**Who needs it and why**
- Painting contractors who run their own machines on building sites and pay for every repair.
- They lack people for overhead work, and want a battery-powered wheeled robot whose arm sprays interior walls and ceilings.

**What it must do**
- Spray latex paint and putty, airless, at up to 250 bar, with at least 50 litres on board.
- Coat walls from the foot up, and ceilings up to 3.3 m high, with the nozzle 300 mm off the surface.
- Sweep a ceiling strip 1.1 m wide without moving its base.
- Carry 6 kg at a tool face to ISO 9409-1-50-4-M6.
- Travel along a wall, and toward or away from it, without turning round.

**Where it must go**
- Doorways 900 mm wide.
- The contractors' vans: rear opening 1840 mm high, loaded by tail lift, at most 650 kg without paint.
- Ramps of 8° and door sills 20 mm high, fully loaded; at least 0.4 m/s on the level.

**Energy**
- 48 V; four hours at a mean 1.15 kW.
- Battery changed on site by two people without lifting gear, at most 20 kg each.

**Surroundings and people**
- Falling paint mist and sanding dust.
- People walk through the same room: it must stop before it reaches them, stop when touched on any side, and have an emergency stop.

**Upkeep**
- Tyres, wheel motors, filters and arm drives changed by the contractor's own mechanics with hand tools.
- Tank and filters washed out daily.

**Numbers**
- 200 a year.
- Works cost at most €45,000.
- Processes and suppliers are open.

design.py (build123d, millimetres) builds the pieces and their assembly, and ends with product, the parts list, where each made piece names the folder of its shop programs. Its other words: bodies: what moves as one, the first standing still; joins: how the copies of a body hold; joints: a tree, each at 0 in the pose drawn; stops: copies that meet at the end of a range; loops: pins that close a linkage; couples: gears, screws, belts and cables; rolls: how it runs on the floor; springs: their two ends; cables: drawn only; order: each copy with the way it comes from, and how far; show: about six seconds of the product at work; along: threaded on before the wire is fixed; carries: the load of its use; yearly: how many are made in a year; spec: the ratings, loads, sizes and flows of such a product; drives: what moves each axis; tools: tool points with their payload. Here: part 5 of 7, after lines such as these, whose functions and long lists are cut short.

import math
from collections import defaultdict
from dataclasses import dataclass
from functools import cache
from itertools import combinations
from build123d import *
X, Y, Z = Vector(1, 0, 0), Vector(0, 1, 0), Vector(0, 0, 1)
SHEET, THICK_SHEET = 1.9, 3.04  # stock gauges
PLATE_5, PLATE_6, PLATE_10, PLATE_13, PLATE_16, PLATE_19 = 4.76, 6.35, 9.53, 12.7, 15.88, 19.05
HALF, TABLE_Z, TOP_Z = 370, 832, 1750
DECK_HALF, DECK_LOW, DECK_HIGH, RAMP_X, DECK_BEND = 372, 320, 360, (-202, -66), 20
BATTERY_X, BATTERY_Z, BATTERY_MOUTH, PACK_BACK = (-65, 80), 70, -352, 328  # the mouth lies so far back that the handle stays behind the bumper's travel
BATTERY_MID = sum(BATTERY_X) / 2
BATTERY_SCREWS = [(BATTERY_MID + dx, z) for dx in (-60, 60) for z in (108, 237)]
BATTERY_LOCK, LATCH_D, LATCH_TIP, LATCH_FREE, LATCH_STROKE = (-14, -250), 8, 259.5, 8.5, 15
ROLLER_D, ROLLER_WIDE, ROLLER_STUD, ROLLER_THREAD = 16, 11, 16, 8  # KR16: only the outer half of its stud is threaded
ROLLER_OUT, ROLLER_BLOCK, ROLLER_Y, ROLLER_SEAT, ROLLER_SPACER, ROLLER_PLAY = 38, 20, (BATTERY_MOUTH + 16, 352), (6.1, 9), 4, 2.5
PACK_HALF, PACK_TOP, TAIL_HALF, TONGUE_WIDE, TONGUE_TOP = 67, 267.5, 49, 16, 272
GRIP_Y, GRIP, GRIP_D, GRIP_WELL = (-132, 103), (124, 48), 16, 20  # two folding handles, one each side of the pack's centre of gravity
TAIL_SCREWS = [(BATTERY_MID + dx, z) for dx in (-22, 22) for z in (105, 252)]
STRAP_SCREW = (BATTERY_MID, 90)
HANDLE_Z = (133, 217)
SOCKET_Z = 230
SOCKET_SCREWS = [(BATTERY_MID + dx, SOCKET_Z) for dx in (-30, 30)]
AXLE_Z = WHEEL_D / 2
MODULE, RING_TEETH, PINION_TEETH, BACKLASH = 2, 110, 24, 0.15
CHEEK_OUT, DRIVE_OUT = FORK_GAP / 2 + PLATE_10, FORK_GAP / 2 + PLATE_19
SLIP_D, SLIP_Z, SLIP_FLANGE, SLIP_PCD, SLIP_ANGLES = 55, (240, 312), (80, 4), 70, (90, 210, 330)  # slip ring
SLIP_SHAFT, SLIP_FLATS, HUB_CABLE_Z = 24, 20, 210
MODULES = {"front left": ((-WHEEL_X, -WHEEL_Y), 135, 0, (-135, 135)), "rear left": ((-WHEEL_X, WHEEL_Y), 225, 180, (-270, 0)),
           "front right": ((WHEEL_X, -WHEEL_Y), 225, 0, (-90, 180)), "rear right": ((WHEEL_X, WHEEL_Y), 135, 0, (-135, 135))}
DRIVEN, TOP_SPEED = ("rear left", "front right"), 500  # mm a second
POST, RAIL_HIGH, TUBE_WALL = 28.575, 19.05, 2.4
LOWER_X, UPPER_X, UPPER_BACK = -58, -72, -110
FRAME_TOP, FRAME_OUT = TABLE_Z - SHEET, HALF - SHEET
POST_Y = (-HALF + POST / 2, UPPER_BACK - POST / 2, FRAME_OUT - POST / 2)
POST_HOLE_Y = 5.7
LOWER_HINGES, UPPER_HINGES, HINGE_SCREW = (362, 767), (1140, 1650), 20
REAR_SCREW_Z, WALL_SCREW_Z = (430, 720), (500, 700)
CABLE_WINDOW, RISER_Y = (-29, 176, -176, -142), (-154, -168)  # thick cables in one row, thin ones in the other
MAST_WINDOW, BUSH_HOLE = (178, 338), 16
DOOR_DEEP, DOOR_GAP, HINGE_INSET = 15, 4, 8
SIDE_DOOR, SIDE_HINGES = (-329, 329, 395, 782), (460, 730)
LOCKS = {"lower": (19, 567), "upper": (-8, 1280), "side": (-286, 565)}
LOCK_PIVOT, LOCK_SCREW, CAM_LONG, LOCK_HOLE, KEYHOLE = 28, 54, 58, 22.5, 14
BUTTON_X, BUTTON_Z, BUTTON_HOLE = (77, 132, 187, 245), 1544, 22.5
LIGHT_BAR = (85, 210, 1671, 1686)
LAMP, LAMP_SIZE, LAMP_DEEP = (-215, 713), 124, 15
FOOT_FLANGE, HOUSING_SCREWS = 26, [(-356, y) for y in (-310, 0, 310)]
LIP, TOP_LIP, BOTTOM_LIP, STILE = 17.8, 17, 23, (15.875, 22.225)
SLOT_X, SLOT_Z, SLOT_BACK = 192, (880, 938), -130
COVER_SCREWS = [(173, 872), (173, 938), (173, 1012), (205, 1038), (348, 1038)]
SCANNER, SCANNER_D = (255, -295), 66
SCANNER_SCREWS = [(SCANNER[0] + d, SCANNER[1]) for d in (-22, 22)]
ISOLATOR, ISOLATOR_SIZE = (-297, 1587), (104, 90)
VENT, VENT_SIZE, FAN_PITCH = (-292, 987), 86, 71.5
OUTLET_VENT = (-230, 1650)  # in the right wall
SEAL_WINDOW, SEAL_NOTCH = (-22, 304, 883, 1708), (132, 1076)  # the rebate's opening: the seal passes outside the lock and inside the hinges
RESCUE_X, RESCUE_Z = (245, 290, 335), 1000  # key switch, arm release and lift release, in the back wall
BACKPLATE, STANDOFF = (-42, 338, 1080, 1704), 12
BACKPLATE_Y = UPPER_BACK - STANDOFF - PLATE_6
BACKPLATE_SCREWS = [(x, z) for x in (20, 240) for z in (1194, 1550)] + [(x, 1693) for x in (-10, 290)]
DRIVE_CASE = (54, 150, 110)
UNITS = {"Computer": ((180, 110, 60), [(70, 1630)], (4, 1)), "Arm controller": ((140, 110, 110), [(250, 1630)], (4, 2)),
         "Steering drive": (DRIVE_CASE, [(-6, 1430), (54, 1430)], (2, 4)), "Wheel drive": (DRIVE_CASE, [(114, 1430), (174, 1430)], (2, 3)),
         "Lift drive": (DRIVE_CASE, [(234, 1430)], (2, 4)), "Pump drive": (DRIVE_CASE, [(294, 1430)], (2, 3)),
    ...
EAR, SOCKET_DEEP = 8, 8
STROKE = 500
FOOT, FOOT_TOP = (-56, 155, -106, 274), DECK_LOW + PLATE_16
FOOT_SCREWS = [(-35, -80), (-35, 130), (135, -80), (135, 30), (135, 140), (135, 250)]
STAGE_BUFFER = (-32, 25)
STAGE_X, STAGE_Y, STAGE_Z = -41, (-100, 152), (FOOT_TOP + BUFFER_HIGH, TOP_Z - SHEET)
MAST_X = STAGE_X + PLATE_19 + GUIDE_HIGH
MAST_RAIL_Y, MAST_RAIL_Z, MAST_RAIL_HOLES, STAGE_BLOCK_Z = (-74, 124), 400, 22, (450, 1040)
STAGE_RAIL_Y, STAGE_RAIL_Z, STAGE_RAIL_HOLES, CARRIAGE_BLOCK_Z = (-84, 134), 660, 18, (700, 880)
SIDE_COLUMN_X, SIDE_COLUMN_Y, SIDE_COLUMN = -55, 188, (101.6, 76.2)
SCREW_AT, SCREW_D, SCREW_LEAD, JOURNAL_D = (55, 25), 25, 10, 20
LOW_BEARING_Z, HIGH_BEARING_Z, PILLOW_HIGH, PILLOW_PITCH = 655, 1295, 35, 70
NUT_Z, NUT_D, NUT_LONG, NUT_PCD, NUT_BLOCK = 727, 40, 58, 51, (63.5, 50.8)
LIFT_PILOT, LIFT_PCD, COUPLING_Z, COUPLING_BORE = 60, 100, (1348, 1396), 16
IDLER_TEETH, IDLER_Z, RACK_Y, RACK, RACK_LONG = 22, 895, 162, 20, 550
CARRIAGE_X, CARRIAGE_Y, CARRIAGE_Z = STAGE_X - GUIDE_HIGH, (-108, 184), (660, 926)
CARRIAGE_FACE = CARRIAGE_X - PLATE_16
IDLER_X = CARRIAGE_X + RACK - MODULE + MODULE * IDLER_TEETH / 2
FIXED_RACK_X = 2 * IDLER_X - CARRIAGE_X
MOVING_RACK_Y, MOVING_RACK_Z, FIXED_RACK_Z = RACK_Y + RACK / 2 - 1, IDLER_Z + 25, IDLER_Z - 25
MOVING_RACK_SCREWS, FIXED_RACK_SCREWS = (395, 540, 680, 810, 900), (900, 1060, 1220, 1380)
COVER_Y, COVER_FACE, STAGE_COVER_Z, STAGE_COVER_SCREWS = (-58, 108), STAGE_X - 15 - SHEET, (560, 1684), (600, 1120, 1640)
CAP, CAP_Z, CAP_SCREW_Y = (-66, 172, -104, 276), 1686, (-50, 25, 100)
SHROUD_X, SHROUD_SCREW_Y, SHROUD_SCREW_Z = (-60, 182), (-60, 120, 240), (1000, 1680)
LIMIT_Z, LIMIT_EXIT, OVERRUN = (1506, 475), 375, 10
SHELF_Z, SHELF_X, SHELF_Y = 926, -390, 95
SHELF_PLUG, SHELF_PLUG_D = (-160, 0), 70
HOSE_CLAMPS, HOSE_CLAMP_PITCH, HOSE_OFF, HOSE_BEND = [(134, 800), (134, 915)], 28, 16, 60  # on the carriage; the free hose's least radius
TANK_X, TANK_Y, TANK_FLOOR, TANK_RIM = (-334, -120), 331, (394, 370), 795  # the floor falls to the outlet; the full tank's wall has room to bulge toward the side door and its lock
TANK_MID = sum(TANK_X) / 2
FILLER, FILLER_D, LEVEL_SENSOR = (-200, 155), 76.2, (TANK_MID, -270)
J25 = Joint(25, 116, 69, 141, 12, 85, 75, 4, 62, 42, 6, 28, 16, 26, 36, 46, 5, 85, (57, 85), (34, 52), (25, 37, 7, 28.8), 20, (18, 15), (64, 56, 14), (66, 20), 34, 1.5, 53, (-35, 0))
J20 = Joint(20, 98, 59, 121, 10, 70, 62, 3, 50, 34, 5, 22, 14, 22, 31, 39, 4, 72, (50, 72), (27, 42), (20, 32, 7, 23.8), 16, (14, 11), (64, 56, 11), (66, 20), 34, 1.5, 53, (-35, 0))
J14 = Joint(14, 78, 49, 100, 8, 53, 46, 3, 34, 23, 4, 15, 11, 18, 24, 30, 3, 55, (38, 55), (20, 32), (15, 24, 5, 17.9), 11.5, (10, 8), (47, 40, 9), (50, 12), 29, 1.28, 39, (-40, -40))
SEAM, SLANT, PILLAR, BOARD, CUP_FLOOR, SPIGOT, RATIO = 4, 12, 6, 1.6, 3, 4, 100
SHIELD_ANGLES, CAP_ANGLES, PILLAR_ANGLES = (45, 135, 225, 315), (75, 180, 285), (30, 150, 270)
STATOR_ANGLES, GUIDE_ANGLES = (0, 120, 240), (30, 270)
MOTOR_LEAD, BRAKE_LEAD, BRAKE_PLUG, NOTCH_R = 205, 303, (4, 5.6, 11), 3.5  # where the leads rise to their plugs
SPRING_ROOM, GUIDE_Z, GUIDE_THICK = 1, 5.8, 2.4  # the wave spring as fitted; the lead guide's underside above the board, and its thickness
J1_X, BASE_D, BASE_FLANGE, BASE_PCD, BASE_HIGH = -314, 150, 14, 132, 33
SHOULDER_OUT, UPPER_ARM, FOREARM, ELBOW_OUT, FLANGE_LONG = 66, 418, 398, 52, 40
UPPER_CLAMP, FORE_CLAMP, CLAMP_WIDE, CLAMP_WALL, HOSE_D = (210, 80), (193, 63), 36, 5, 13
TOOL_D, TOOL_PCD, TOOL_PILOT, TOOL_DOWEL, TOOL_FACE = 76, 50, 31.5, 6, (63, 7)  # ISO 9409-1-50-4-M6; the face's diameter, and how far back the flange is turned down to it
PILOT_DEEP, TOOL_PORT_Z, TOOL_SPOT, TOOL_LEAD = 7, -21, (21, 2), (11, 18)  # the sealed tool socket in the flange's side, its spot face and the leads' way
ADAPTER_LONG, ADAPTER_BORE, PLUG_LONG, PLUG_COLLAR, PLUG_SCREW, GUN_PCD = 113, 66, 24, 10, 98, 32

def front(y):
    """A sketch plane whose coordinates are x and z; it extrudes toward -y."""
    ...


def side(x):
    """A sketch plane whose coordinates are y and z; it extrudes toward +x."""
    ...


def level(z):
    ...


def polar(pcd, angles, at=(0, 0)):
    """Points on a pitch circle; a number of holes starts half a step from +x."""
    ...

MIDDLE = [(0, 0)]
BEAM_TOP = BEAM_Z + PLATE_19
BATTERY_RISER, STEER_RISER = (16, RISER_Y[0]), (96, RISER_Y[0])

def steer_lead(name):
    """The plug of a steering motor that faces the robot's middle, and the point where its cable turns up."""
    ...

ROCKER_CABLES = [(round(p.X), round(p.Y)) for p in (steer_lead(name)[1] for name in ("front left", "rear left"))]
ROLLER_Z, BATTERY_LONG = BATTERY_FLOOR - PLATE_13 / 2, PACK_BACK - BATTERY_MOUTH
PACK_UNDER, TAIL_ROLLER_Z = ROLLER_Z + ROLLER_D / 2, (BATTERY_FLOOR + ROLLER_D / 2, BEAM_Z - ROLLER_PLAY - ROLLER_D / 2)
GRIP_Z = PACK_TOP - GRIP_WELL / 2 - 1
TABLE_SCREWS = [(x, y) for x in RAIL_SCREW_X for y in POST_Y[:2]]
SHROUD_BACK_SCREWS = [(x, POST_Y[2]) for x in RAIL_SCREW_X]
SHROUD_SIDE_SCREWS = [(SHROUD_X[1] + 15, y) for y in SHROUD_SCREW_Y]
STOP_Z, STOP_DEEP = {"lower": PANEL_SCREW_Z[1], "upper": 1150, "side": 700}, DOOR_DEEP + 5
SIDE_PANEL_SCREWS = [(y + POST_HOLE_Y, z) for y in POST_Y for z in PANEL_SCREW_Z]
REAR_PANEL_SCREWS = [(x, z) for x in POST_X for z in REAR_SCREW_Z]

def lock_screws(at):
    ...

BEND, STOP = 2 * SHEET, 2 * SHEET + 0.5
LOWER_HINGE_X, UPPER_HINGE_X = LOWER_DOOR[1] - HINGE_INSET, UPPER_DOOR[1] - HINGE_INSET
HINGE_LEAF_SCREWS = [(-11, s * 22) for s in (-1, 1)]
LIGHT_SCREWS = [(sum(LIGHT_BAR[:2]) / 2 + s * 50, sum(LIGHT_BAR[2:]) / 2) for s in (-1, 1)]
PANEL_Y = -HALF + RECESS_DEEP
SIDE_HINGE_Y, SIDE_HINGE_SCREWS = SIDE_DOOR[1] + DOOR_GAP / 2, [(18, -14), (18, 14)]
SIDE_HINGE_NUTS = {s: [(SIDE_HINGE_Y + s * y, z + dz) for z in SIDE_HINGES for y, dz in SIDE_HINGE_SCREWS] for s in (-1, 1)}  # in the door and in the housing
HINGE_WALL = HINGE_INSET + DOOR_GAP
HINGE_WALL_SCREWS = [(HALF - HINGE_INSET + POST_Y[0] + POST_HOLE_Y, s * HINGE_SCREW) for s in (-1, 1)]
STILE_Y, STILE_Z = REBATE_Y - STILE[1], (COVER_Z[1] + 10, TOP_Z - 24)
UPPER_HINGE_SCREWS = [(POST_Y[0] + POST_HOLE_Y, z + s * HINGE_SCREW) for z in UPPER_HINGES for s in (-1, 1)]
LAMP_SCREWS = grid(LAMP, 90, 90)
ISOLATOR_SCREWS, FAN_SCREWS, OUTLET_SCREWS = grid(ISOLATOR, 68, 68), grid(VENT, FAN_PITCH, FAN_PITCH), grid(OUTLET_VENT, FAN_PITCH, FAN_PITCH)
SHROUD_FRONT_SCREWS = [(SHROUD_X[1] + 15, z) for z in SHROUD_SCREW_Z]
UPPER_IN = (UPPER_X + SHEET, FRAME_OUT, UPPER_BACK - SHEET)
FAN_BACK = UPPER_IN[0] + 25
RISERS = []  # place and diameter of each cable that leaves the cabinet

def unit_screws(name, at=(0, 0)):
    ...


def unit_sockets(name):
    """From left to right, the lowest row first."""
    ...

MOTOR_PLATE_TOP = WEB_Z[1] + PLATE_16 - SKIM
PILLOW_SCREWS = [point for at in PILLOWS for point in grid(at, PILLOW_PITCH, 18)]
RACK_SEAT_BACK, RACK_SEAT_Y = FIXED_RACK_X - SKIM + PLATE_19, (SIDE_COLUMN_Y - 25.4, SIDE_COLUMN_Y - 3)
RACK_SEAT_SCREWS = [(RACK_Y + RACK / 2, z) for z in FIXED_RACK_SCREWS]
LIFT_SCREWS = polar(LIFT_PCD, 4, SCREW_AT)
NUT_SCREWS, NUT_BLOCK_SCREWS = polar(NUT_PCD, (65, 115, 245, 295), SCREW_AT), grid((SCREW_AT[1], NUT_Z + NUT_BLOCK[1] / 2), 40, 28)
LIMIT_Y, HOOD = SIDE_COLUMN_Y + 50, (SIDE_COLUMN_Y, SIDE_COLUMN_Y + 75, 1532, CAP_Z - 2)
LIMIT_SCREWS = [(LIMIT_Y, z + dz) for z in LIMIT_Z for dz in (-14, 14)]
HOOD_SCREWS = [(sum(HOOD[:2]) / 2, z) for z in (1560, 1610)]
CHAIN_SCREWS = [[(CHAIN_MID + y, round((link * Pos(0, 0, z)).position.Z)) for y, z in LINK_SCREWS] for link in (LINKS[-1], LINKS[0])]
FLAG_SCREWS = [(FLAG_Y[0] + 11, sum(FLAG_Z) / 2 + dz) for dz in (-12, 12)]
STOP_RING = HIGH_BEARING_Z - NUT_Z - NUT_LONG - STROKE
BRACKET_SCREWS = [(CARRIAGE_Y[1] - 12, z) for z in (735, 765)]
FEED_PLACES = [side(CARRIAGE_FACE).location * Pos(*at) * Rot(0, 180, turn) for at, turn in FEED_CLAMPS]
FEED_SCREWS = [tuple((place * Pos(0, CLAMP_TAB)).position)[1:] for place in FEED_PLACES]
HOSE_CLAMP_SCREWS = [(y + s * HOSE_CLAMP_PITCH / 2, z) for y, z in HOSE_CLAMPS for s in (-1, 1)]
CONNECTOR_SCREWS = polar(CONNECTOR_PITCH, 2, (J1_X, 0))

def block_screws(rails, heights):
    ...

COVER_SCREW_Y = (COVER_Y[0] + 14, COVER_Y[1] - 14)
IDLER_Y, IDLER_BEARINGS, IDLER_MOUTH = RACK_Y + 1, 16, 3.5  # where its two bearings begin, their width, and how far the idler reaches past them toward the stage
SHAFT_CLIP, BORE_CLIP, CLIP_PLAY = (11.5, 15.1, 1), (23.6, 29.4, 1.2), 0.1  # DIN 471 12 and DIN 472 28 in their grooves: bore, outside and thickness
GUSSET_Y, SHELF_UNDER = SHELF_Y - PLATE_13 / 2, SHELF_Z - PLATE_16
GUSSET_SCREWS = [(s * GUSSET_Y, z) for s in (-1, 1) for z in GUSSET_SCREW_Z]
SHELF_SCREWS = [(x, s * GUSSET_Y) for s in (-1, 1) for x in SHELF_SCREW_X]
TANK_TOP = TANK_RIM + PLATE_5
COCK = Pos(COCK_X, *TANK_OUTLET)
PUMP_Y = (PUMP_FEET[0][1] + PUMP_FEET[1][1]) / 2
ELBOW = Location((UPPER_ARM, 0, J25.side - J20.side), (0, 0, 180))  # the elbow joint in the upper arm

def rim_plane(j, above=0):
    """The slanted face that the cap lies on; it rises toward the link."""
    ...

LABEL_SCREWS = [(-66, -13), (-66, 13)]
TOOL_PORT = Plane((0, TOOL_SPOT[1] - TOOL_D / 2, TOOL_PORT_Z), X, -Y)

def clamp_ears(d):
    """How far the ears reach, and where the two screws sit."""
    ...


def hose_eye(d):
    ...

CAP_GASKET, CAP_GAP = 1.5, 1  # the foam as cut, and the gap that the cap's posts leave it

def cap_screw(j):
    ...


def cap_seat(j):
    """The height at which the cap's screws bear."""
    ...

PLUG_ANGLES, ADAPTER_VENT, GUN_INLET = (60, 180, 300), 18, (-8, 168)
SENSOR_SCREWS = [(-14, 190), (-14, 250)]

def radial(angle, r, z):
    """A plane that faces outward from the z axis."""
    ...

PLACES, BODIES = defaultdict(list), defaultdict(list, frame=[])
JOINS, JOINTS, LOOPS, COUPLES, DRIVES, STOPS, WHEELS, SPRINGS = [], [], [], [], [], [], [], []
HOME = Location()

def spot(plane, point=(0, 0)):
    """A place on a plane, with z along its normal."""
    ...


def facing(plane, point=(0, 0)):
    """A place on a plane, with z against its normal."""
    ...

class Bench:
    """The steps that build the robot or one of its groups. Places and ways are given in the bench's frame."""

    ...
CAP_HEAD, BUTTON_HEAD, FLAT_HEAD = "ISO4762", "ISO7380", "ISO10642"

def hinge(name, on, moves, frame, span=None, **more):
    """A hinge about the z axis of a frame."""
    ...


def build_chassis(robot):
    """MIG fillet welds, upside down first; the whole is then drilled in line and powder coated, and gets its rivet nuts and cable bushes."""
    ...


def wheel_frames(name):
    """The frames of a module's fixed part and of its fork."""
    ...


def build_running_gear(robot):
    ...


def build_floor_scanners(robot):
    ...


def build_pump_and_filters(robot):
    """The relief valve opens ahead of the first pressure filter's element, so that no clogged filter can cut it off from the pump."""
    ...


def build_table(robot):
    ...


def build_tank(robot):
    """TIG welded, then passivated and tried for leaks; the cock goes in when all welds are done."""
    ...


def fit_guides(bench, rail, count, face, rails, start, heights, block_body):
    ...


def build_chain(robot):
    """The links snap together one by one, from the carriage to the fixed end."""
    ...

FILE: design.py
def build_lift(robot):
    mast = Bench("mast")
    foot = mast.fit("Mast foot")
    columns = mast.fit("Mast column", [Pos(MAST_X, y, 0) for y in MAST_RAIL_Y], weld=foot)
    web = mast.fit("Mast web", HOME, X, weld=columns)
    mast.fit("Motor plate", HOME, -X, 150, weld=[web, *columns])
    column = mast.fit("Side column", weld=foot)
    mast.fit("Mast head", weld=[column, columns[1]])
    mast.fit("Rack seat", HOME, X, 150, weld=column)
    fixed_rack = mast.fit("Fixed rack", Pos(FIXED_RACK_X, RACK_Y + RACK / 2, FIXED_RACK_Z) * Rot(0, 0, 180), -X)
    mast.screws(CAP_HEAD, 6, 30, side(RACK_SEAT_BACK), RACK_SEAT_SCREWS)
    fit_guides(mast, "Mast rail", MAST_RAIL_HOLES, MAST_X, MAST_RAIL_Y, MAST_RAIL_Z, STAGE_BLOCK_Z, "stage")

    spindle = Bench("ball screw", body="lift screw")
    axis = Pos(*SCREW_AT)
    screw, nut = spindle.unit([("Ball screw", axis), ("Ball nut", axis * Pos(0, 0, NUT_Z), "stage")])
    spindle.fit("Nut block", HOME, Z, 700, "stage")
    spindle.screws(CAP_HEAD, 6, 25, level(NUT_Z - 12), NUT_SCREWS, -1, "stage")
    for z, way in ((LOW_BEARING_Z, -Z), (HIGH_BEARING_Z, Z)):
        support = Bench(f"support at {z}", axis * Pos(0, 0, z), "frame")
        pillow, race = support.unit([("Support block", HOME), ("Support race", HOME, "lift screw")])
        if way == Z:
            top_stop = support.fit("Stop ring", Pos(0, 0, -STOP_RING), -Z, 20, glue=pillow)
        spindle.mount(support, way)
        JOINS.append([race, screw, "press"])  # the screw hangs in the upper unit, and the lower one's bearing floats in its block
    spindle.fit("Lock nut", axis * Pos(0, 0, HIGH_BEARING_Z + PILLOW_HIGH), Z, 50)
    coupling = spindle.fit("Coupling", axis * Pos(0, 0, COUPLING_Z[0]), Z, 30, clamp=screw)
    mast.mount(spindle, -X, 150)
    mast.screws(CAP_HEAD, 6, 45, side(SCREW_AT[0] - 5), PILLOW_SCREWS, -1)
    motor, shaft = mast.unit([("Lift motor", HOME), ("Lift shaft", axis, "lift screw")], Z, 350)
    JOINS.append([shaft, coupling, "clamp"])
    mast.screws(CAP_HEAD, 6, 20, level(MOTOR_PLATE_TOP + 10), LIFT_SCREWS)
    mast.fit("Limit switch", [Pos(SIDE_COLUMN_X, LIMIT_Y, z) for z in LIMIT_Z], -X)
    mast.screws(CAP_HEAD, 4, 10, side(SIDE_COLUMN_X - 6), LIMIT_SCREWS, -1)
    mast.fit(f"Cable bush {BUSH_HOLE}", spot(side(SIDE_COLUMN_X + SIDE_COLUMN[0]), (LIMIT_Y, LIMIT_EXIT)), X, 10, press=column)
    mast.fit("Switch hood", HOME, -X)
    mast.screws(BUTTON_HEAD, 4, 16, side(SIDE_COLUMN_X - PLATE_10), HOOD_SCREWS, -1)
    bottom_stop = mast.fit("Buffer", Pos(*STAGE_BUFFER, FOOT_TOP), Z, 15)
    robot.mount(mast, Z, 600)
    robot.screws(CAP_HEAD, 8, 25, level(FOOT_TOP), FOOT_SCREWS)

    stage = Bench("stage with idler", body="stage")
    plate = stage.fit("Stage")
    pin = stage.fit("Idler pin", facing(front(STAGE_Y[1]), (IDLER_X, IDLER_Z)), Y, 40, press=plate)
    wheel = Bench("idler gear", facing(front(IDLER_Y), (IDLER_X, IDLER_Z)), "idler")
    idler = wheel.fit("Idler", Pos(0, 0, -IDLER_MOUTH))
    for z in (8, 0):
        inner, outer = wheel.unit([("Idler bearing inner", Pos(0, 0, z), "stage"), ("Idler bearing outer", Pos(0, 0, z))], -Z, 30)
        JOINS.extend([[inner, pin, "press"], [outer, idler, "press"]])
    wheel.fit("Bore circlip", Pos(0, 0, -BORE_CLIP[2]), -Z, 10, snap=idler)
    stage.mount(wheel, Y, 30)
    stage.fit("Shaft circlip", wheel.frame * Pos(0, 0, IDLER_BEARINGS), Y, 10, snap=pin)
    robot.mount(stage, -X, 400)
    moving = robot.at(HOME, "stage")
    moving.screws(CAP_HEAD, 5, 20, side(STAGE_X + 6), block_screws(MAST_RAIL_Y, STAGE_BLOCK_Z), -1)
    moving.screws(CAP_HEAD, 8, 25, side(STAGE_X + 9), NUT_BLOCK_SCREWS, -1)
    fit_guides(moving, "Stage rail", STAGE_RAIL_HOLES, STAGE_X, STAGE_RAIL_Y, STAGE_RAIL_Z, CARRIAGE_BLOCK_Z, "carriage")
    points = [(y, z) for y in COVER_SCREW_Y for z in STAGE_COVER_SCREWS]
    moving.fit("Cover spacer", [facing(side(STAGE_X), p) for p in points], -X)
    moving.fit("Stage cover", HOME, -X)
    moving.screws(BUTTON_HEAD, 4, 25, side(COVER_FACE), points, -1)
    moving.fit("Stage cap")
    moving.screws(BUTTON_HEAD, 5, 12, level(TOP_Z), [(STAGE_X + PLATE_19 / 2, y) for y in CAP_SCREW_Y])

    carriage = Bench("carriage with gussets", body="carriage")
    carriage.fit("Carriage")
    carriage.fit("Gusset", [Pos(0, s * GUSSET_Y, 0) for s in (-1, 1)], -X)
    carriage.screws(CAP_HEAD, 6, 20, side(CARRIAGE_X - 7), GUSSET_SCREWS)
    moving_rack = carriage.fit("Moving rack", Pos(CARRIAGE_X, MOVING_RACK_Y, MOVING_RACK_Z) * Rot(180, 0, 0), X)
    carriage.screws(CAP_HEAD, 6, 25, side(CARRIAGE_FACE), [(MOVING_RACK_Y, z) for z in MOVING_RACK_SCREWS], -1)
    carriage.fit("Limit flag", HOME, X)
    carriage.screws(BUTTON_HEAD, 5, 12, side(CARRIAGE_X + THICK_SHEET), FLAG_SCREWS)
    carriage.fit("Cable clamp", FEED_PLACES, -X)
    carriage.screws(BUTTON_HEAD, 4, 12, side(CARRIAGE_FACE - 3), FEED_SCREWS, -1)
    carriage.fit("Hose clamp", [facing(side(CARRIAGE_FACE), p) for p in HOSE_CLAMPS], -X)
    carriage.screws(CAP_HEAD, 5, 35, side(CARRIAGE_FACE - HOSE_OFF - 5), HOSE_CLAMP_SCREWS, -1)
    robot.mount(carriage, -X, 400)
    moving = robot.at(HOME, "carriage")
    moving.screws(CAP_HEAD, 5, 22, side(CARRIAGE_FACE), block_screws(STAGE_RAIL_Y, CARRIAGE_BLOCK_Z), -1)
    moving.fit("Chain bracket", HOME, -X, 300)
    moving.screws(CAP_HEAD, 5, 16, side(CARRIAGE_FACE - THICK_SHEET), BRACKET_SCREWS, -1)
    build_chain(robot)

    JOINTS.extend({"name": name, "type": "slide", "on": on, "moves": moves, "at": [x, 25, z], "axis": [0, 0, 1], "range": [0, STROKE]}
                  for name, on, moves, x, z in (("lift", "frame", "stage", MAST_X - 10, 745), ("carriage", "stage", "carriage", STAGE_X - 10, 790)))
    hinge("lift screw", "frame", "lift screw", axis * Pos(0, 0, HIGH_BEARING_Z))
    hinge("idler", "stage", "idler", wheel.frame)
    mm_a_degree = math.pi * MODULE * IDLER_TEETH / 360
    COUPLES.extend([{"follows": "lift screw", "drive": "lift", "ratio": -360 / SCREW_LEAD, "between": [screw, nut], "unit": True},
                    {"follows": "idler", "drive": "lift", "ratio": 1 / mm_a_degree, "between": [idler, fixed_rack]},
                    {"follows": "carriage", "drive": "idler", "ratio": mm_a_degree, "between": [moving_rack, idler]}])
    STOPS.extend([{"joint": "lift", "at": 0, "between": [plate, bottom_stop]}, {"joint": "lift", "at": STROKE, "between": [nut, top_stop]}])
    # The motor gives 3500 N; its drive holds the peak to what the idler's bearings bear. Stage, carriage, arm and payload ask 1060 N.
    DRIVES.append({"joint": "lift", "by": [motor, shaft], "rated": 3500, "peak": 4500, "speed": 165, "brake": True})


def fit_lock(robot, door, plane, swing):
    """The cam goes in turned, along the keyhole; plate and handle follow. The shut handle hangs down, whichever way it swings."""
    frame = spot(plane, (0, LOCK_PIVOT))
    lock = robot.at(frame, f"{door} lock")
    lock.unit([("Lock cam", Rot(0, 0, 90 - swing))], Z, 45, turn={"at": list(frame.position), "axis": lock.way(Z), "angle": swing})
    lock.fit("Lock plate", HOME, Z, 45, f"{door} door")
    lock.screws(FLAT_HEAD, 3, 10, level(5), [(0, s * LOCK_SCREW - LOCK_PIVOT) for s in (-1, 1)], body=f"{door} door")
    lock.fit("Lock handle", HOME, Z, 20)  # the lock's own nut and screw are left out
    hinge(f"{door} lock", f"{door} door", f"{door} lock", frame, sorted((0, swing)))


def fit_stop(robot, place, out):
    way = Vector(Bench(frame=place).way(Z))
    stop = robot.fit("Door stop", place, [20 * way, 100 * out])
    robot.screws(CAP_HEAD, 4, 16, Plane(place).offset(7), MIDDLE, then=[10 * way, 100 * out])
    return stop


def build_covers(robot):
    housing = Bench("low housing")
    wrap = housing.fit("Housing")
    housing.nuts("Clinch", 4, side(SHEET - HALF), SIDE_HINGE_NUTS[1], wrap)
    housing.fit("Side stile", HOME, X, weld=wrap)
    for piece, y, s in zip(("Housing front", "Housing back"), POST_Y[::2], (-1, 1)):
        wall = Bench(f"{piece.lower()} with nuts")
        wall.nuts("Clinch", 4, side(LOWER_X - SHEET), [(y + POST_HOLE_Y, z) for z in WALL_SCREW_Z], wall.fit(piece, weld=wrap), -1)
        housing.mount(wall, s * Y)
    housing.fit("Lamp", HOME, -Y)
    housing.screws(BUTTON_HEAD, 4, 8, front(SHEET - HALF), LAMP_SCREWS, -1)
    stop = fit_stop(housing, Plane((STOP_DEEP - HALF, SIDE_DOOR[0] - DOOR_GAP, STOP_Z["side"]), X, Y).location, -X)
    robot.mount(housing, [42 * Z, -66 * X, 950 * Z])
    robot.screws(BUTTON_HEAD, 5, 10, level(DECK_HIGH + SHEET), HOUSING_SCREWS, then=[40 * Z, -60 * X])
    for y, s in zip(POST_Y[::2], (-1, 1)):
        robot.screws(CAP_HEAD, 4, 35, side(LOWER_X + POST), [(y + POST_HOLE_Y, z) for z in WALL_SCREW_Z], then=[100 * s * Y])
    robot.fit("Cock handle", COCK, Y, 70, "tank cock")
    hinge("tank cock", "frame", "tank cock", COCK * Rot(-90, 0, 0), (-90, 90), holds_by=["Cock ball-1", "Tank cock-1"])
    robot.fit("Chain spacer", HOME, X)
    robot.fit("Shroud", HOME, Z, 950)
    robot.screws(CAP_HEAD, 5, 45, side(SHROUD_X[1]), CHAIN_SCREWS[1])
    robot.screws(BUTTON_HEAD, 4, 6, level(TABLE_Z + SHEET), SHROUD_SIDE_SCREWS)
    robot.screws(BUTTON_HEAD, 5, 16, level(TABLE_Z + SHEET), SHROUD_BACK_SCREWS)
    leaf = Bench("side door with nuts", body="side door")
    door = leaf.fit("Side door")
    leaf.nuts("Clinch", 4, side(SHEET - HALF), SIDE_HINGE_NUTS[-1], door)
    leaf.nuts("Clinch", 3, side(SHEET - HALF), lock_screws(LOCKS["side"]), door)
    robot.mount(leaf, -X)
    for z in SIDE_HINGES:
        pin = Pos(-HALF - 6, SIDE_HINGE_Y, z)
        robot.unit([("Butt hinge leaf", pin), ("Butt hinge flap", pin, "side door")], -X)
        for s, body in ((1, "frame"), (-1, "side door")):
            robot.screws(BUTTON_HEAD, 4, 8, side(-HALF - 4), [(SIDE_HINGE_Y + s * y, z + dz) for y, dz in SIDE_HINGE_SCREWS], -1, body)
    fit_lock(robot, "side", Plane((-HALF, *LOCKS["side"]), -Y, -X), -90)
    hinge("side door", "frame", "side door", pin, (-100, 0), after={"side lock": -90}, holds_by="hand")
    STOPS.append({"joint": "side door", "at": 0, "between": [door, stop]})

    robot.fit("Rear panel", HOME, Y)
    robot.fit("Thumb screw", [facing(front(HALF), p) for p in REAR_PANEL_SCREWS], Y, 15)
    robot.fit("Side panel", HOME, X)
    robot.screws(BUTTON_HEAD, 4, 12, side(HALF), SIDE_PANEL_SCREWS)
    stop = fit_stop(robot, spot(side(LOWER_X + POST), (STOP_DEEP - HALF, STOP_Z["lower"])), -Y)
    for z in LOWER_HINGES:
        pin = Pos(LOWER_HINGE_X, HINGE_INSET - HALF, z)
        robot.unit([("Hinge arm", pin), ("Hinge leaf", pin, "lower door")], -Y)
        robot.at(pin).screws(BUTTON_HEAD, 4, 12, side(HINGE_WALL - 3), HINGE_WALL_SCREWS, -1, then=[-30 * X, -100 * Y])
    leaf = Bench("lower door with nuts", body="lower door")
    door = leaf.fit("Lower door")
    leaf.nuts("Clinch", 3, front(SHEET - HALF), lock_screws(LOCKS["lower"]), door, -1)
    robot.mount(leaf, -Y)
    robot.screws(BUTTON_HEAD, 4, 6, front(-HALF), [(LOWER_HINGE_X + x, z + dz) for z in LOWER_HINGES for x, dz in HINGE_LEAF_SCREWS], body="lower door")
    fit_lock(robot, "lower", Plane((LOCKS["lower"][0], -HALF, LOCKS["lower"][1]), X, -Y), 90)
    hinge("lower door", "frame", "lower door", pin, (0, 100), after={"lower lock": 90}, holds_by="hand")
    STOPS.append({"joint": "lower door", "at": 0, "between": [door, stop]})


def build_control_cabinet(robot):
    """Stitch welded inside, ground flush, all seams sealed, and powder coated."""
    cabinet = Bench("control cabinet")
    shell = cabinet.fit("Cabinet shell")
    cabinet.nuts("Clinch", 4, front(UPPER_IN[2]), SHROUD_FRONT_SCREWS, shell)
    cabinet.fit("Strike stile", Pos(UPPER_IN[0], STILE_Y, STILE_Z[0]), Z, 750, weld=shell)
    cabinet.fit("Hinge stile", Pos(FRAME_OUT - STILE[0], STILE_Y, STILE_Z[0]), Z, 750, weld=shell)
    bay = cabinet.fit("Scanner bay", HOME, -Y, 300, weld=shell)
    rebate = cabinet.fit("Door rebate", HOME, Z, 950, weld=[shell, bay])
    backing = Bench("cover backing with nuts")
    backing.nuts("Clinch", 3, front(BEND - HALF), COVER_SCREWS, backing.fit("Cover backing", weld=bay), -1)
    cabinet.mount(backing, -Y)
    floor = cabinet.fit("Cabinet floor", HOME, -Z, weld=[shell, bay, rebate])
    cabinet.fit("Cabinet roof", weld=[shell, rebate])
    cabinet.fit("Standoff", [spot(front(UPPER_BACK), p) for p in BACKPLATE_SCREWS], Y, 20, press=shell)
    cabinet.fit("Bay grommet", facing(side(SLOT_X - SHEET), (SCANNER[1], TABLE_Z + 30)), [-100 * X, 120 * Z, -200 * Y], press=bay)
    cabinet.fit("Scanner", HOME, [22 * Z, -150 * Y])
    cabinet.fit("Scanner cover", HOME, -Y)
    cabinet.screws(BUTTON_HEAD, 3, 6, front(-HALF), COVER_SCREWS)
    cabinet.screws(BUTTON_HEAD, 4, 8, level(TABLE_Z), SCANNER_SCREWS, -1)
    cabinet.fit("Vent", HOME, -X)
    cabinet.fit("Fan", HOME, [80 * X, -300 * Y])
    cabinet.fit("Finger guard", HOME, [80 * X, -300 * Y])
    cabinet.screws(CAP_HEAD, 4, 35, side(FAN_BACK + 1.6), FAN_SCREWS, then=[60 * X, -300 * Y])
    cabinet.fit("Vent", Pos(HALF, *OUTLET_VENT) * Rot(0, 0, 180) * Pos(-UPPER_X, -VENT[0], -VENT[1]), X)
    cabinet.screws(BUTTON_HEAD, 4, 8, side(FRAME_OUT), OUTLET_SCREWS, -1, then=[-100 * X, -300 * Y])
    for name, x in zip(("Rescue switch", "Release button", "Release button"), RESCUE_X):
        cabinet.fit(name, facing(front(UPPER_BACK), (x, RESCUE_Z)), Y, 60)
    cabinet.fit("Button nut", [spot(front(UPPER_IN[2]), (x, RESCUE_Z)) for x in RESCUE_X], [-50 * Y, 200 * Z, -60 * X, -300 * Y])
    robot.mount(cabinet, Z, 1000)
    robot.fit("Edge grommet", HOME, [300 * Z, 40 * X, -300 * Y], press=floor)
    robot.screws(BUTTON_HEAD, 5, 16, level(TABLE_Z + SHEET), TABLE_SCREWS, then=[80 * Z, -300 * Y])
    robot.screws(BUTTON_HEAD, 4, 6, front(UPPER_BACK + SHEET), SHROUD_FRONT_SCREWS, -1)

    # The backplate is swung in through the rebate; the outer units follow first, and move sideways behind it.
    robot.unit([("Backplate", HOME)], [40 * X, -400 * Y], turn={"at": [BACKPLATE[0], BACKPLATE_Y + PLATE_6, BACKPLATE[2]], "axis": [0, 0, 1], "angle": -45})
    robot.screws(BUTTON_HEAD, 5, 16, front(BACKPLATE_Y), BACKPLATE_SCREWS)
    middle = sum(SEAL_WINDOW[:2]) / 2
    for name, at in sorted(((name, at) for name, (_, places, _) in UNITS.items() for at in places), key=lambda unit: -abs(unit[1][0] - middle)):
        hidden = abs(at[0] - middle) + UNITS[name][0][0] / 2 > SEAL_WINDOW[1] - middle
        robot.fit(name, spot(front(BACKPLATE_Y), at), [-10 * Y, math.copysign(40, middle - at[0]) * X, -300 * Y] if hidden else -Y, 300)
    robot.screws(BUTTON_HEAD, 4, 10, front(BACKPLATE_Y - 3), [point for name, (_, places, _) in UNITS.items() for at in places for point in unit_screws(name, at)])
    robot.fit("Isolator", HOME, -X)
    robot.screws(BUTTON_HEAD, 4, 6, side(UPPER_IN[0]), ISOLATOR_SCREWS, then=[75 * X, -150 * Y])
    stop = fit_stop(robot, spot(side(UPPER_IN[0] + STILE[0]), (STOP_DEEP - HALF, STOP_Z["upper"])), -Y)

    door = Bench("upper door with buttons", body="upper door")
    leaf = door.fit("Upper door")
    door.nuts("Clinch", 3, front(SHEET - HALF), lock_screws(LOCKS["upper"]), leaf, -1)
    door.fit("Button panel", HOME, Y, weld=leaf)
    for z in UPPER_HINGES:
        pin = Pos(UPPER_HINGE_X, HINGE_INSET - HALF, z)
        JOINS.append([door.unit([("Weld hinge arm", pin, "frame"), ("Weld hinge leaf", pin)], Y)[1], leaf, "weld"])
    door.fit("Door seal", HOME, Y, glue=leaf)
    door.fit("Light bar", HOME, -Y)
    door.screws(BUTTON_HEAD, 3, 6, front(SHEET - HALF), LIGHT_SCREWS, -1)
    for name, x in zip(("Start button", "Pause button", "Reset button", "Emergency stop"), BUTTON_X):
        door.fit(name, spot(front(PANEL_Y), (x, BUTTON_Z)), -Y, 60)
    door.fit("Button nut", [facing(front(PANEL_Y + SHEET), (x, BUTTON_Z)) for x in BUTTON_X], Y, 50)
    robot.mount(door, -Y)
    robot.screws(BUTTON_HEAD, 4, 22, side(HALF), UPPER_HINGE_SCREWS)
    fit_lock(robot, "upper", Plane((LOCKS["upper"][0], -HALF, LOCKS["upper"][1]), X, -Y), 90)
    hinge("upper door", "frame", "upper door", pin, (0, 100), after={"upper lock": 90}, holds_by="hand")
    STOPS.append({"joint": "upper door", "at": 0, "between": [leaf, stop]})


def fit_roller(bench, place):
    """A cam follower whose shoulder lies at the place."""
    name, way = f"battery roller {len(PLACES['Roller']) + 1}", Vector(Bench(frame=place).way(Z))
    bench.unit([("Roller stud", place), ("Roller", place * Pos(0, 0, 0.6), name)], way, ROLLER_STUD + 2)
    hinge(name, bench.body, name, place * Pos(0, 0, 0.6 + ROLLER_WIDE / 2))


def build_battery(robot):
    """The pack rolls out to its stop, where both carrying handles are clear of the bumper. With the latch turned to rest right up, two people take 16 kg each
    and carry it out; no hand comes near its tail. It is charged off the robot while a second one works."""
    for s, inward in ((-1, spot), (1, facing)):
        fit_roller(robot, inward(side(BATTERY_MID + s * ROLLER_OUT), (ROLLER_Y[0], ROLLER_Z)))
    robot.fit("Earth strap", HOME, Y)
    robot.screws(BUTTON_HEAD, 4, 10, front(DECK_HALF + THICK_SHEET + 3), [STRAP_SCREW], -1)
    robot.fit("Battery socket", HOME, -Y, 760)
    robot.screws(BUTTON_HEAD, 5, 12, front(DECK_HALF + THICK_SHEET), SOCKET_SCREWS, -1)

    tail = Bench("battery tail with rollers", body="battery")
    bracket = tail.fit("Battery tail")
    for s, outward, inward in ((-1, facing, spot), (1, spot, facing)):
        for z in TAIL_ROLLER_Z:
            fit_roller(tail, outward(side(BATTERY_MID + s * TAIL_HALF), (ROLLER_Y[1], z)))
            inside = inward(side(BATTERY_MID + s * (TAIL_HALF - PLATE_5)), (ROLLER_Y[1], z))
            tail.fit("Roller spacer", inside, -s * X, 14)
            tail.fit("Nut M6", inside * Pos(0, 0, ROLLER_SPACER) * Rot(0, 0, 30), -s * X, 14)
    pack = Bench("battery pack", body="battery")
    plate = pack.fit("Battery front", Pos(0, BATTERY_MOUTH, 0))
    pack.fit("Bow handle", spot(front(BATTERY_MOUTH - THICK_SHEET), (BATTERY_MID, sum(HANDLE_Z) / 2)), -Y)
    pack.screws(BUTTON_HEAD, 4, 10, front(BATTERY_MOUTH), [(BATTERY_MID, z) for z in HANDLE_Z], -1)
    grips = {f"carry handle {k + 1}": Pos(BATTERY_MID, y, GRIP_Z) for k, y in enumerate(GRIP_Y)}
    pack.unit([("Battery", HOME), *(("Carry handle", place, name) for name, place in grips.items())], Y)
    pack.screws(BUTTON_HEAD, 4, 12, front(BATTERY_MOUTH - THICK_SHEET), BATTERY_SCREWS)
    pack.mount(tail, Y)
    pack.screws(BUTTON_HEAD, 5, 12, front(PACK_BACK + PLATE_5), TAIL_SCREWS, -1)
    robot.mount(pack, -Y, 760, aside={"Latch pin-1": [0, 0, LATCH_STROKE]})

    travel = PACK_BACK - BATTERY_LOCK[1] - LATCH_D / 2
    JOINTS.extend([{"name": "battery latch", "type": "slide", "on": "frame", "moves": "battery latch", "at": [*BATTERY_LOCK, DECK_LOW], "axis": [0, 0, 1], "range": [0, LATCH_STROKE]},
                   {"name": "battery", "type": "slide", "on": "frame", "moves": "battery", "at": [BATTERY_MID, 0, sum(HANDLE_Z) / 2], "axis": [0, -1, 0], "range": [0, travel],
                    "after": {"battery latch": LATCH_FREE}}])
    for name, place in grips.items():
        hinge(name, "battery", name, place * Rot(90, 0, 0), (0, 90), after={"battery latch": LATCH_FREE, "battery": travel}, holds_by="hand")
    STOPS.extend([{"joint": "battery", "at": 0, "between": [plate, "Battery box-1"]}, {"joint": "battery", "at": travel, "between": [bracket, "Latch pin-1"]},
                  *({"joint": "battery latch", "at": at, "between": ["Latch pin-1", "Battery latch-1"]} for at in (0, LATCH_STROKE))])


# The arm's joints: size, frame, the body that holds the motor, the body that the gear turns, range, rated and peak torque, speed.
# Rated is the lesser of the motor's torque x 100 x 0.8 (1.5, 0.8 and 0.32 N m) and the gear's limit for its average torque; peak is the gear's repeated peak.
J1_FRAME = Pos(J1_X, 0, SHELF_Z + BASE_HIGH)
J2_FRAME = J1_FRAME * Location(Plane((SHOULDER_OUT, 0, J25.side), Z, X))
J3_FRAME = J2_FRAME * ELBOW
J4_FRAME = Location(Plane(J3_FRAME.position + Vector(J14.side - ELBOW_OUT, 0, FOREARM), -Z, -X))
J5_FRAME = Location(Plane(J4_FRAME.position + Vector(J14.side, 0, J14.side), -X, -Z))
J6_FRAME = Location(Plane(J5_FRAME.position + Vector(J14.side, 0, J14.side), -Z, -X))
TOOL_FRAME = Location(Plane(J6_FRAME.position + X * FLANGE_LONG, Z, X))
ARM = {"J1": (J25, J1_FRAME, "shoulder", "carriage", 175, 120, 204, 150), "J2": (J25, J2_FRAME, "upper arm", "shoulder", 175, 120, 204, 150),
       "J3": (J20, J3_FRAME, "upper arm", "forearm", 160, 64, 107, 180), "J4": (J14, J4_FRAME, "forearm", "wrist 1", 175, 14, 36, 180),
       "J5": (J14, J5_FRAME, "wrist 1", "wrist 2", 175, 14, 36, 180), "J6": (J14, J6_FRAME, "wrist 2", "tool", 175, 14, 36, 180)}


def dress_mouth(bench, name, link):
    """Seal, cable tube, dowels and output bearing go on the face that the joint turns."""
    j, frame, housing, output = ARM[name][:4]
    bench = bench.at(frame, output)
    bench.fit(f"{'Dark' if name in ('J2', 'J3', 'J5') else 'Pale'} seal {j.size}", HOME, Z, 20, glue=link)
    lined = Bench(f"{name} cable tube with bush", frame, output)
    tube = lined.fit(f"Cable tube {j.size}", glue=link)
    lined.fit(f"Tube bush {j.size}", facing(level(-SPIGOT)), -Z, 10, press=tube)
    bench.mount(lined, Z, 20)
    bench.fit(f"Joint dowel {j.size}", [Pos(*p, j.inner_top + CUP_FLOOR - j.dowel[1]) for p in j.dowel_holes], Z, 15, press=link)
    bench.unit([(f"Output bearing inner {j.size}", HOME), (f"Output bearing outer {j.size}", HOME, housing)], Z, j.long)
    return tube

def fill_joint(bench, name, tube):
    """Everything else goes in from the cap's side, and comes out again that way: nothing bonded covers a screw."""
    j, frame, housing, output, span, rated, peak, speed = ARM[name]
    size, turning, bench, clear = j.size, f"{name} rotor", bench.at(frame, housing), [j.long * Z]
    _, cup = bench.unit([(f"Circular spline {size}", HOME), (f"Flexspline {size}", HOME, output)], Z, j.long)
    bench.screws(CAP_HEAD, j.cup_screw, {25: 30, 20: 25, 14: 22}[size], level(j.inner_top + CUP_FLOOR), j.cup_holes, body=output, then=clear)
    bench.fit(f"Shaft seal {size}", Pos(0, 0, j.spline_z), Z, j.long, output, press=tube)

    motor = Bench(f"{name} rotor in its case", frame, turning)
    shaft = motor.fit(f"Rotor shaft {size}")
    rotor = motor.fit(f"Rotor {size}", Pos(0, 0, j.stator_z[0] + 1.5), Z, 70, glue=shaft)
    races = [motor.unit([(f"Ball bearing inner {size}", Pos(0, 0, z)), (f"Ball bearing outer {size}", Pos(0, 0, z), housing)], way, 40) for z, way in ((j.case_z + 2, -Z), (j.shield_z, Z))]
    JOINS.extend([inner, shaft, "press"] for inner, _ in races)
    case = motor.fit(f"Motor case {size}", HOME, -Z, 70, housing, glue=races[0][1])
    cam = motor.fit(f"Wave generator {size}", HOME, -Z, 20, glue=shaft)
    bench.mount(motor, Z, j.long)
    bench.screws(CAP_HEAD, j.ring_screw, {25: 35, 20: 30, 14: 20}[size], level(j.case_z + j.flange), j.ring_holes, then=clear)
    stator = bench.fit(f"Stator {size}", Pos(0, 0, j.stator_z[0]))
    bench.fit(f"Wave spring {size}", Pos(0, 0, j.shield_z + j.bearing[2]), Z, 60)
    shield = Bench(f"{name} shield with liner", frame, housing)
    shield.fit(f"Notch liner {size}", HOME, Z, 10, glue=shield.fit(f"Shield {size}"))
    bench.mount(shield)
    bench.screws(CAP_HEAD, 3, j.bearing[2] + 5, level(j.brake_z), polar(j.shield_pcd, SHIELD_ANGLES), then=clear)
    bench.fit("Set screw M3x8", [Pos(*p, j.stator_z[1] + 8) for p in j.stator_screws], Z, j.long)
    bench.unit([(f"Brake {size}", Pos(0, 0, j.brake_z)), (f"Brake disc {size}", Pos(0, 0, j.brake_z), turning)], Z, 50)
    bench.fit(f"Motor encoder ring {size}", Pos(0, 0, j.brake_top + 1), Z, 40, turning, press=shaft)
    pillars = polar(j.brake[1], PILLAR_ANGLES)
    bench.fit(f"Pillar {size}", [Pos(*p, j.brake_top) for p in pillars], Z, 40)
    driver = Bench(f"{name} board with terminals", frame * Pos(0, 0, j.board_z), housing)
    board = driver.fit("Small driver board" if j is J14 else "Large driver board")
    driver.fit("Power terminal", [place * Pos(0, 0, BOARD) for place in j.terminal_places], Z, 10, solder=board)
    driver.fit("Bus socket", [Pos(*p, BOARD) for p in j.bus_sockets], Z, 10, solder=board)
    bench.mount(driver, Z, 40)
    bench.screws(BUTTON_HEAD, 3, 6, level(j.board_top), polar(j.brake[1], [a for a in PILLAR_ANGLES if a not in GUIDE_ANGLES]), then=clear)
    bench.fit(f"Output encoder ring {size}", Pos(0, 0, j.board_top + 1.5), Z, 30, output, press=tube)
    bench.fit(f"Lead guide {size}", Pos(0, 0, j.board_top), Z, 30)
    bench.screws(BUTTON_HEAD, 3, 14, level(j.board_top + GUIDE_Z + GUIDE_THICK), polar(j.brake[1], GUIDE_ANGLES), then=clear)
    for piece, angle in (("Small motor plug" if j is J14 else "Large motor plug", MOTOR_LEAD), ("Brake plug", BRAKE_LEAD)):
        bench.fit(piece, Rot(0, 0, angle) * Pos(j.board[0] / 2 + 0.3, 0, j.board_top), Z, 40)
    bench.fit(f"Cap gasket {size}", rim_plane(j).offset((CAP_GAP - CAP_GASKET) / 2).location, Z, 30)
    bench.fit(f"Joint cap {size}", HOME, Z, 60)
    bench.screws(CAP_HEAD, 3, cap_screw(j), level(cap_seat(j)), polar(j.cap_pcd, CAP_ANGLES), then=clear)

    housing_moves = name in ("J1", "J2")
    hinge(name, *((output, housing) if housing_moves else (housing, output)), frame * Pos(0, 0, j.inner_top / 2), (-span, span))
    hinge(turning, housing, turning, frame * Pos(0, 0, j.shield_z))
    COUPLES.append({"follows": turning, "drive": name, "ratio": RATIO if housing_moves else -RATIO, "between": [cam, cup], "unit": True})
    DRIVES.append({"joint": name, "by": [stator, rotor], "rated": rated, "peak": peak, "speed": speed, "brake": True})


def clamp_frame(frame, j, along):
    return Pos((frame * Pos(along, 0, j.side)).position - Z * CLAMP_WIDE / 2)


def build_arm(robot):
    arm, foot = Bench("arm", body="carriage"), Pos(J1_X, 0, SHELF_Z)
    arm.fit("Shelf plug", Pos(*SHELF_PLUG, SHELF_Z), Z, 15, press=arm.fit("Shelf"))
    arm.fit("Arm connector", HOME, -Z)
    arm.screws(BUTTON_HEAD, 4, 12, level(SHELF_UNDER - 3), CONNECTOR_SCREWS, -1)
    links = {"carriage": arm.fit("Arm base", foot)}
    arm.at(foot).screws(CAP_HEAD, 8, 22, level(BASE_FLANGE - 7), polar(BASE_PCD, 4))
    for name, piece in (("J1", "Shoulder"), ("J2", "Upper arm")):
        j, frame, housing, output = ARM[name][:4]
        tube = dress_mouth(arm, name, links[output])
        links[housing] = arm.at(frame, housing).fit(piece, HOME, Z, j.long)
        fill_joint(arm, name, tube)
    for name, piece, place in (("J3", "Forearm", J4_FRAME), ("J4", "Wrist", J5_FRAME), ("J5", "Wrist", J6_FRAME), ("J6", "Tool flange", J6_FRAME)):
        j, frame, _, output = ARM[name][:4]
        link = Bench(f"{output} with bearing", body=output)
        links[output] = link.fit(piece, place)
        if output == "tool":
            link.at(frame).fit("Sealing plug", Pos(0, 0, PILOT_DEEP - FLANGE_LONG), -Z, 20, press=links[output])
            link.at(frame).fit("Tool socket", TOOL_PORT.location, TOOL_PORT.z_dir, 15)
        tube = dress_mouth(link, name, links[output])
        arm.at(frame).mount(link, -Z, j.long)
        fill_joint(arm, name, tube)
    for title, body, frame, j, (along, d) in (("Upper", "upper arm", J2_FRAME, J25, UPPER_CLAMP), ("Fore", "forearm", J4_FRAME, J14, FORE_CLAMP)):
        clamp = arm.at(clamp_frame(frame, j, along), body)
        back = clamp.fit(f"{title} clamp back", HOME, Y, 60, clamp=links[body])
        clamp.fit("Hose bush", Pos(*hose_eye(d), CLAMP_WIDE), Z, CLAMP_WIDE + 2, press=back)  # its slit is left out
        clamp.fit(f"{title} clamp front", Pos(0, 0, CLAMP_WIDE) * Rot(180, 0, 0), -Y, 60, clamp=links[body])
        clamp.screws(CAP_HEAD, 5, 22, front(-11), clamp_ears(d)[1])
    arm.at(foot).fit("Label holder", Pos(0, 0, BASE_FLANGE), -X)
    arm.at(foot).screws(BUTTON_HEAD, 4, 20, level(BASE_FLANGE + 9), LABEL_SCREWS)
    robot.mount(arm)
    robot.screws(CAP_HEAD, 6, 20, level(SHELF_Z - 6.5), SHELF_SCREWS, body="carriage")

    tool = robot.at(TOOL_FRAME, "tool")
    tool.fit("Dowel", Pos(*polar(TOOL_PCD, [180])[0], -6), Z, 20, press=links["tool"])
    tool.fit("Gun adapter", HOME, Z, 30)
    tool.screws(CAP_HEAD, 6, 20, level(10), polar(TOOL_PCD, 4))
    head = Bench("spray head", TOOL_FRAME, "tool")
    head.fit("Gun plug")
    head.fit("Gun")
    head.screws(CAP_HEAD, 5, 45, level(ADAPTER_LONG - PLUG_LONG), polar(GUN_PCD, 4), -1)
    head.fit("Tip guard", HOME, Z, 30)
    head.fit("Head sensor", HOME, X)
    head.screws(CAP_HEAD, 4, 25, side(42), SENSOR_SCREWS)
    tool.mount(head, Z, 50)
    for angle in PLUG_ANGLES:
        tool.screws(BUTTON_HEAD, 5, 14, radial(angle, TOOL_D / 2, PLUG_SCREW), MIDDLE)
    robot.at(J6_FRAME, "tool").fit("Tool plug", TOOL_PORT.location, TOOL_PORT.z_dir, 15)


def build_robot():
    robot = Bench()
    build_chassis(robot)
    build_running_gear(robot)
    build_floor_scanners(robot)
    build_pump_and_filters(robot)
    build_table(robot)
    build_lift(robot)
    build_tank(robot)
    build_covers(robot)
    build_control_cabinet(robot)
    build_arm(robot)
    build_battery(robot)
    return robot.steps


ORDER = build_robot()


# ---------------------------------------------------------------- cables and hoses

CABLES = []
RED, BLUE, MOTOR, SIGNAL, BUS, HOSE = "red plastic", "blue plastic", "#6e737c rubber", "grey plastic", "green plastic", "#c9c9d2 rubber"
POLES = ((-2, RED), (2, BLUE))  # a pair of leads side by side
EARTH, WRIST_FEED = "#9acd32 plastic", "orange plastic"


def on(body, *points, frame=HOME):
    return [(body, (frame * Pos(point)).position) for point in points]


def run(d, *stretches, bend=3.4):
    """The points and directions of a cable that runs straight between corners, and rounds each with a radius of some diameters."""
    marks = [mark for stretch in stretches for mark in stretch]
    ways = [(b[1] - a[1]).normalized() for a, b in zip(marks, marks[1:])]
    points = [(*marks[0], ways[0])]
    for (body, corner), before, after in zip(marks[1:], ways, ways[1:]):
        back = bend * d * math.tan(math.radians(before.get_angle(after)) / 2)
        points += [(body, corner - before * back, before), (body, corner + after * back, after)]
    points.append((*marks[-1], ways[-1]))
    return [point for point, last in zip(points, [None, *points]) if not last or (point[1] - last[1]).dot(point[2]) > 0.2]


def cable(d, finish, *runs):
    CABLES.append({"d": d, "finish": finish, "through": [[body, [round(v, 2) for v in at], [round(v, 4) for v in way]] for points in runs for body, at, way in points]})


def wire(d, finish, *stretches, **how):
    cable(d, finish, run(d, *stretches, **how))


def socket(name, index, copy=0):
    (_, _, deep), places, _ = UNITS[name]
    x, z = unit_sockets(name)[index]
    return Vector(places[copy][0] + x, BACKPLATE_Y - deep - SOCKET_DEEP, places[copy][1] + z)


def plugged(at, d):
    """Out of a socket, to the plane in front of the units in which cables of that size are laid."""
    return on("frame", at, (at.X, BACKPLATE_Y - DRIVE_CASE[2] - SOCKET_DEEP - 4 - 4 * d, at.Z))


def jumper(d, finish, a, b):
    wire(d, finish, plugged(a, d), plugged(b, d)[::-1])


def riser(at, d, x, z):
    """From a socket down through the cabinet's floor to a height."""
    y, out = RISER_Y[d < 4.5], plugged(at, d)
    RISERS.append(((x, y), d))
    return out + on("frame", (at.X, out[1][1].Y, BACKPLATE[2] - 45), (x, y, SLOT_Z[1] + 10), (x, y, z))


def wire_cabinet():
    for k, (dy, end) in enumerate(((12, socket("Fuse holder", 1)), (-2, socket("Contactor", 2)), (-15, socket("Control fuse", 1)))):
        y, z = ISOLATOR[0] + dy, ISOLATOR[1] + 12 * (k - 1)
        wire(11, RED, on("frame", (UPPER_X + 70, y, z), (42, y, z), (end.X, y, end.Z), end))
    jumper(11, RED, socket("Contactor", 3), socket("Contactor", 3, 1))
    jumper(11, RED, socket("Contactor", 2, 1), socket("Terminal block", 5))
    jumper(6, RED, socket("Control fuse", 0), socket("Converter", 3))
    jumper(6, BLUE, socket("Terminal block", 1), socket("Converter", 0))
    drives = [(name, copy) for name in ("Steering drive", "Wheel drive", "Lift drive", "Pump drive") for copy in range(len(UNITS[name][1]))]
    for (name, copy), terminal in zip(drives, (2, 3, 4, 6, 7, 8)):
        jumper(9 if name == "Pump drive" else 7, RED, socket("Terminal block", terminal), socket(name, 2 if name == "Steering drive" else 1, copy))
    jumper(7, RED, socket("Terminal block", 9), socket("Arm controller", 4))
    for k, end in zip((4, 5, 1, 2), (socket("Computer", 0), socket("Safety relay", 10), socket("IO module", 10), socket("Router", 3))):
        jumper(4, BLUE, socket("Converter", k), end)
    for copy in (0, 1):
        jumper(4, BLUE, socket("Safety relay", copy), socket("Contactor", 0, copy))
        jumper(4, SIGNAL, socket("Contactor", 1, copy), socket("Safety relay", 2 + copy))
    starts = [socket("Safety relay", 9), *(socket(name, -3, copy) for name, copy in drives)]
    for a, b in zip(starts, [*(socket(name, -4, copy) for name, copy in drives), socket("Arm controller", 1)]):
        jumper(4, "yellow plastic", a, b)  # safe torque off
    for name, output, port in (("Arm controller", 6, 17), ("Lift drive", 3, 19)):
        jumper(4, "yellow plastic", socket(name, output), socket("Safety relay", port))  # opens the relay at a touch
    starts = [socket("Computer", 1), *(socket(name, -1, copy) for name, copy in drives)]
    for a, b in zip(starts, [*(socket(name, -2, copy) for name, copy in drives), socket("IO module", 14)]):
        jumper(4.5, BUS, a, b)
    jumper(4.5, BUS, socket("IO module", 13), socket("Safety relay", 13))
    jumper(4.5, BUS, socket("Computer", 2), socket("Router", 4))
    jumper(4.5, BUS, socket("Computer", 3), socket("Arm controller", 0))

    inputs = (socket("IO module", 11), socket("IO module", 12), socket("Safety relay", 12), socket("Safety relay", 11))  # start, pause, reset and emergency stop
    fittings = [(Vector(x, PANEL_Y + 42, BUTTON_Z), end) for x, end in zip(BUTTON_X, inputs)]
    for k, (at, end) in enumerate([*fittings, (Vector(sum(LIGHT_BAR[:2]) / 2, -HALF, LIGHT_SCREWS[0][1]), socket("IO module", 9))]):
        y, x = PANEL_Y + 78 - 5 * k, UPPER_HINGE_X - 25
        wire(4, SIGNAL, on("upper door", at, (at.X, y, at.Z), (x, y, at.Z)), on("frame", (x, y, 1330), (end.X, y, end.Z), end))
    for dx, finish in POLES:
        x = FAN_BACK - 10 + dx
        wire(2, finish, plugged(socket("IO module", 5) + dx * X, 2), on("frame", (x, VENT[0], VENT[1] + 75), (x, VENT[0], VENT[1] + 40)))
    jumper(6, RED, socket("Control fuse", 1), socket("Release fuse", 1))
    backs = [on("frame", (x, UPPER_BACK - 42, RESCUE_Z), (x, BACKPLATE_Y - DRIVE_CASE[2] - SOCKET_DEEP - 20, RESCUE_Z)) for x in RESCUE_X]
    wire(4, "yellow plastic", backs[0], plugged(socket("Safety relay", 15), 4)[::-1])
    for back, end in zip(backs[1:], (socket("Arm controller", 5), socket("Lift drive", 2))):
        for at in (socket("Release fuse", 0), end):
            wire(4, RED, back, plugged(at, 4)[::-1])
    jumper(4, WRIST_FEED, socket("Arm controller", 7), socket("Wrist fuse", 1))
    jumper(4, WRIST_FEED, socket("Wrist fuse", 0), socket("Arm controller", 2))  # into the arm cable's plug, as its third core
    for s, finish, end in ((-1, SIGNAL, socket("Safety relay", 5)), (1, BUS, socket("Router", 0))):  # the scanner's supply and safety outputs, and its data
        y = SCANNER[1] + 3 * s
        wire(5, finish, plugged(end, 5), on("frame", (140, y, SLOT_Z[1] + 40), (140, y, TABLE_Z + 30), (SCANNER[0] - 36, y, TABLE_Z + 30)))


def wire_chassis():
    under_deck, under_tank, lane = BEAM_TOP + 1, DECK_HIGH + 10, LOWER_X - 28
    for s, finish, end in ((-1, RED, socket("Fuse holder", 0)), (1, BLUE, socket("Terminal block", 0))):
        x = BATTERY_RISER[0] + 6.5 * s
        wire(11, finish, riser(end, 11, x, under_deck), on("frame", (x, DECK_HALF - 24, under_deck), (x, DECK_HALF - 24, SOCKET_Z + 15)))
    x, y, z = BATTERY_MID - 10, BATTERY_RISER[1] - 11, under_deck - 10
    wire(4, SIGNAL, riser(socket("IO module", 7), 4, BATTERY_RISER[0], 450), on("frame", (BATTERY_RISER[0], y, 400), (BATTERY_RISER[0], y, z), (x, DECK_HALF - 24, z), (x, DECK_HALF - 24, SOCKET_Z + 15)))
    for k, name in enumerate(("front left", "rear left")):
        plug, turn = steer_lead(name)
        lay = [(lane, RISER_Y[0], 470 - 30 * k), (lane, turn.Y, under_tank), (turn.X, turn.Y, under_tank)]
        wire(8, MOTOR, riser(socket("Steering drive", k), 8, -22 + 10 * k, lay[0][2]), on("frame", *lay), on("rocker", turn, plug))
    for k, name in enumerate(("front right", "rear right")):
        plug, turn = steer_lead(name)
        wire(8, MOTOR, riser(socket("Steering drive", k, 1), 8, STEER_RISER[0] + 5 - 10 * k, under_deck), on("frame", (turn.X, turn.Y, under_deck), turn, plug))
    for k, name in enumerate(DRIVEN):
        (x, y), box, end = MODULES[name][0], DRIVE_OUT + 42, socket("Wheel drive", 0, k)
        if x < 0:
            bush, z = Vector(ROCKER_CABLES[1]) + Vector(-2, 11), SLIP_Z[1] - 7
            ring = Vector(x, y) + (bush - Vector(x, y)).normalized() * SLIP_D / 2
            lay = [(lane + 10, RISER_Y[0], 410), (lane + 10, bush.Y, under_tank), bush + under_tank * Z]
            wire(10, MOTOR, riser(end, 10, 0, 410), on("frame", *lay), on("rocker", bush + z * Z, ring + z * Z), bend=3.1)
        else:
            z = SLIP_Z[1] + 35
            wire(10, MOTOR, riser(end, 10, 114, z), on("frame", (x, RISER_Y[0], z), (x, y, z), (x, y, SLIP_Z[1])))
        wire(10, MOTOR, on(f"{name} fork", (SLIP_SHAFT / 2, 0, HUB_CABLE_Z), (box, 0, HUB_CABLE_Z), (box, 0, AXLE_Z + 60), frame=wheel_frames(name)[1]))
    wire(12, MOTOR, riser(socket("Pump drive", 0), 12, 66, 770), on("frame", (66, PUMP_Y, 770), (66, PUMP_Y, 720)))
    x, y, z = SCREW_AT[0] + 54, SCREW_AT[1], MOTOR_PLATE_TOP + 225
    wire(10, MOTOR, riser(socket("Lift drive", 0), 10, 150, 770), on("frame", (150, y, 770), (150, y, z), (x, y, z)))

    y = RISER_Y[1]
    wire(4, SIGNAL, riser(socket("IO module", 0), 4, -20, 790), on("frame", (lane, y, 790), (lane, LEVEL_SENSOR[1], TANK_TOP + 16), (TANK_MID + 11, LEVEL_SENSOR[1], TANK_TOP + 16)))
    wire(4, SIGNAL, riser(socket("IO module", 1), 4, -12, LAMP[1]), on("frame", (lane, y, LAMP[1]), (lane, -TANK_Y - 10, LAMP[1]), (LAMP[0], -TANK_Y - 10, LAMP[1]), (LAMP[0], -HALF, LAMP[1])))
    for k, z in enumerate(LIMIT_Z):
        x, inside, low = 126 + 6 * k, SIDE_COLUMN_X + 30 + 10 * k, LIMIT_EXIT - 3 + 6 * k
        wire(4, SIGNAL, riser(socket("IO module", 2 + k), 4, x, low), on("frame", (x, LIMIT_Y, low), (inside, LIMIT_Y, low), (inside, LIMIT_Y, z), (SIDE_COLUMN_X, LIMIT_Y, z)))
    sensor, coil = port_end("block", 2, 58), port_end("column", 2, 50) + 12 * Z
    wire(4, SIGNAL, riser(socket("IO module", 4), 4, 166, 760), on("frame", (sensor.X, y, 760), (sensor.X, y, sensor.Z), sensor))
    for dx, finish in POLES:
        wire(2, finish, riser(socket("Safety relay", 4) + dx * X, 2, 159 + dx, 745), on("frame", (coil.X, coil.Y - dx, 745), coil - dx * Y))
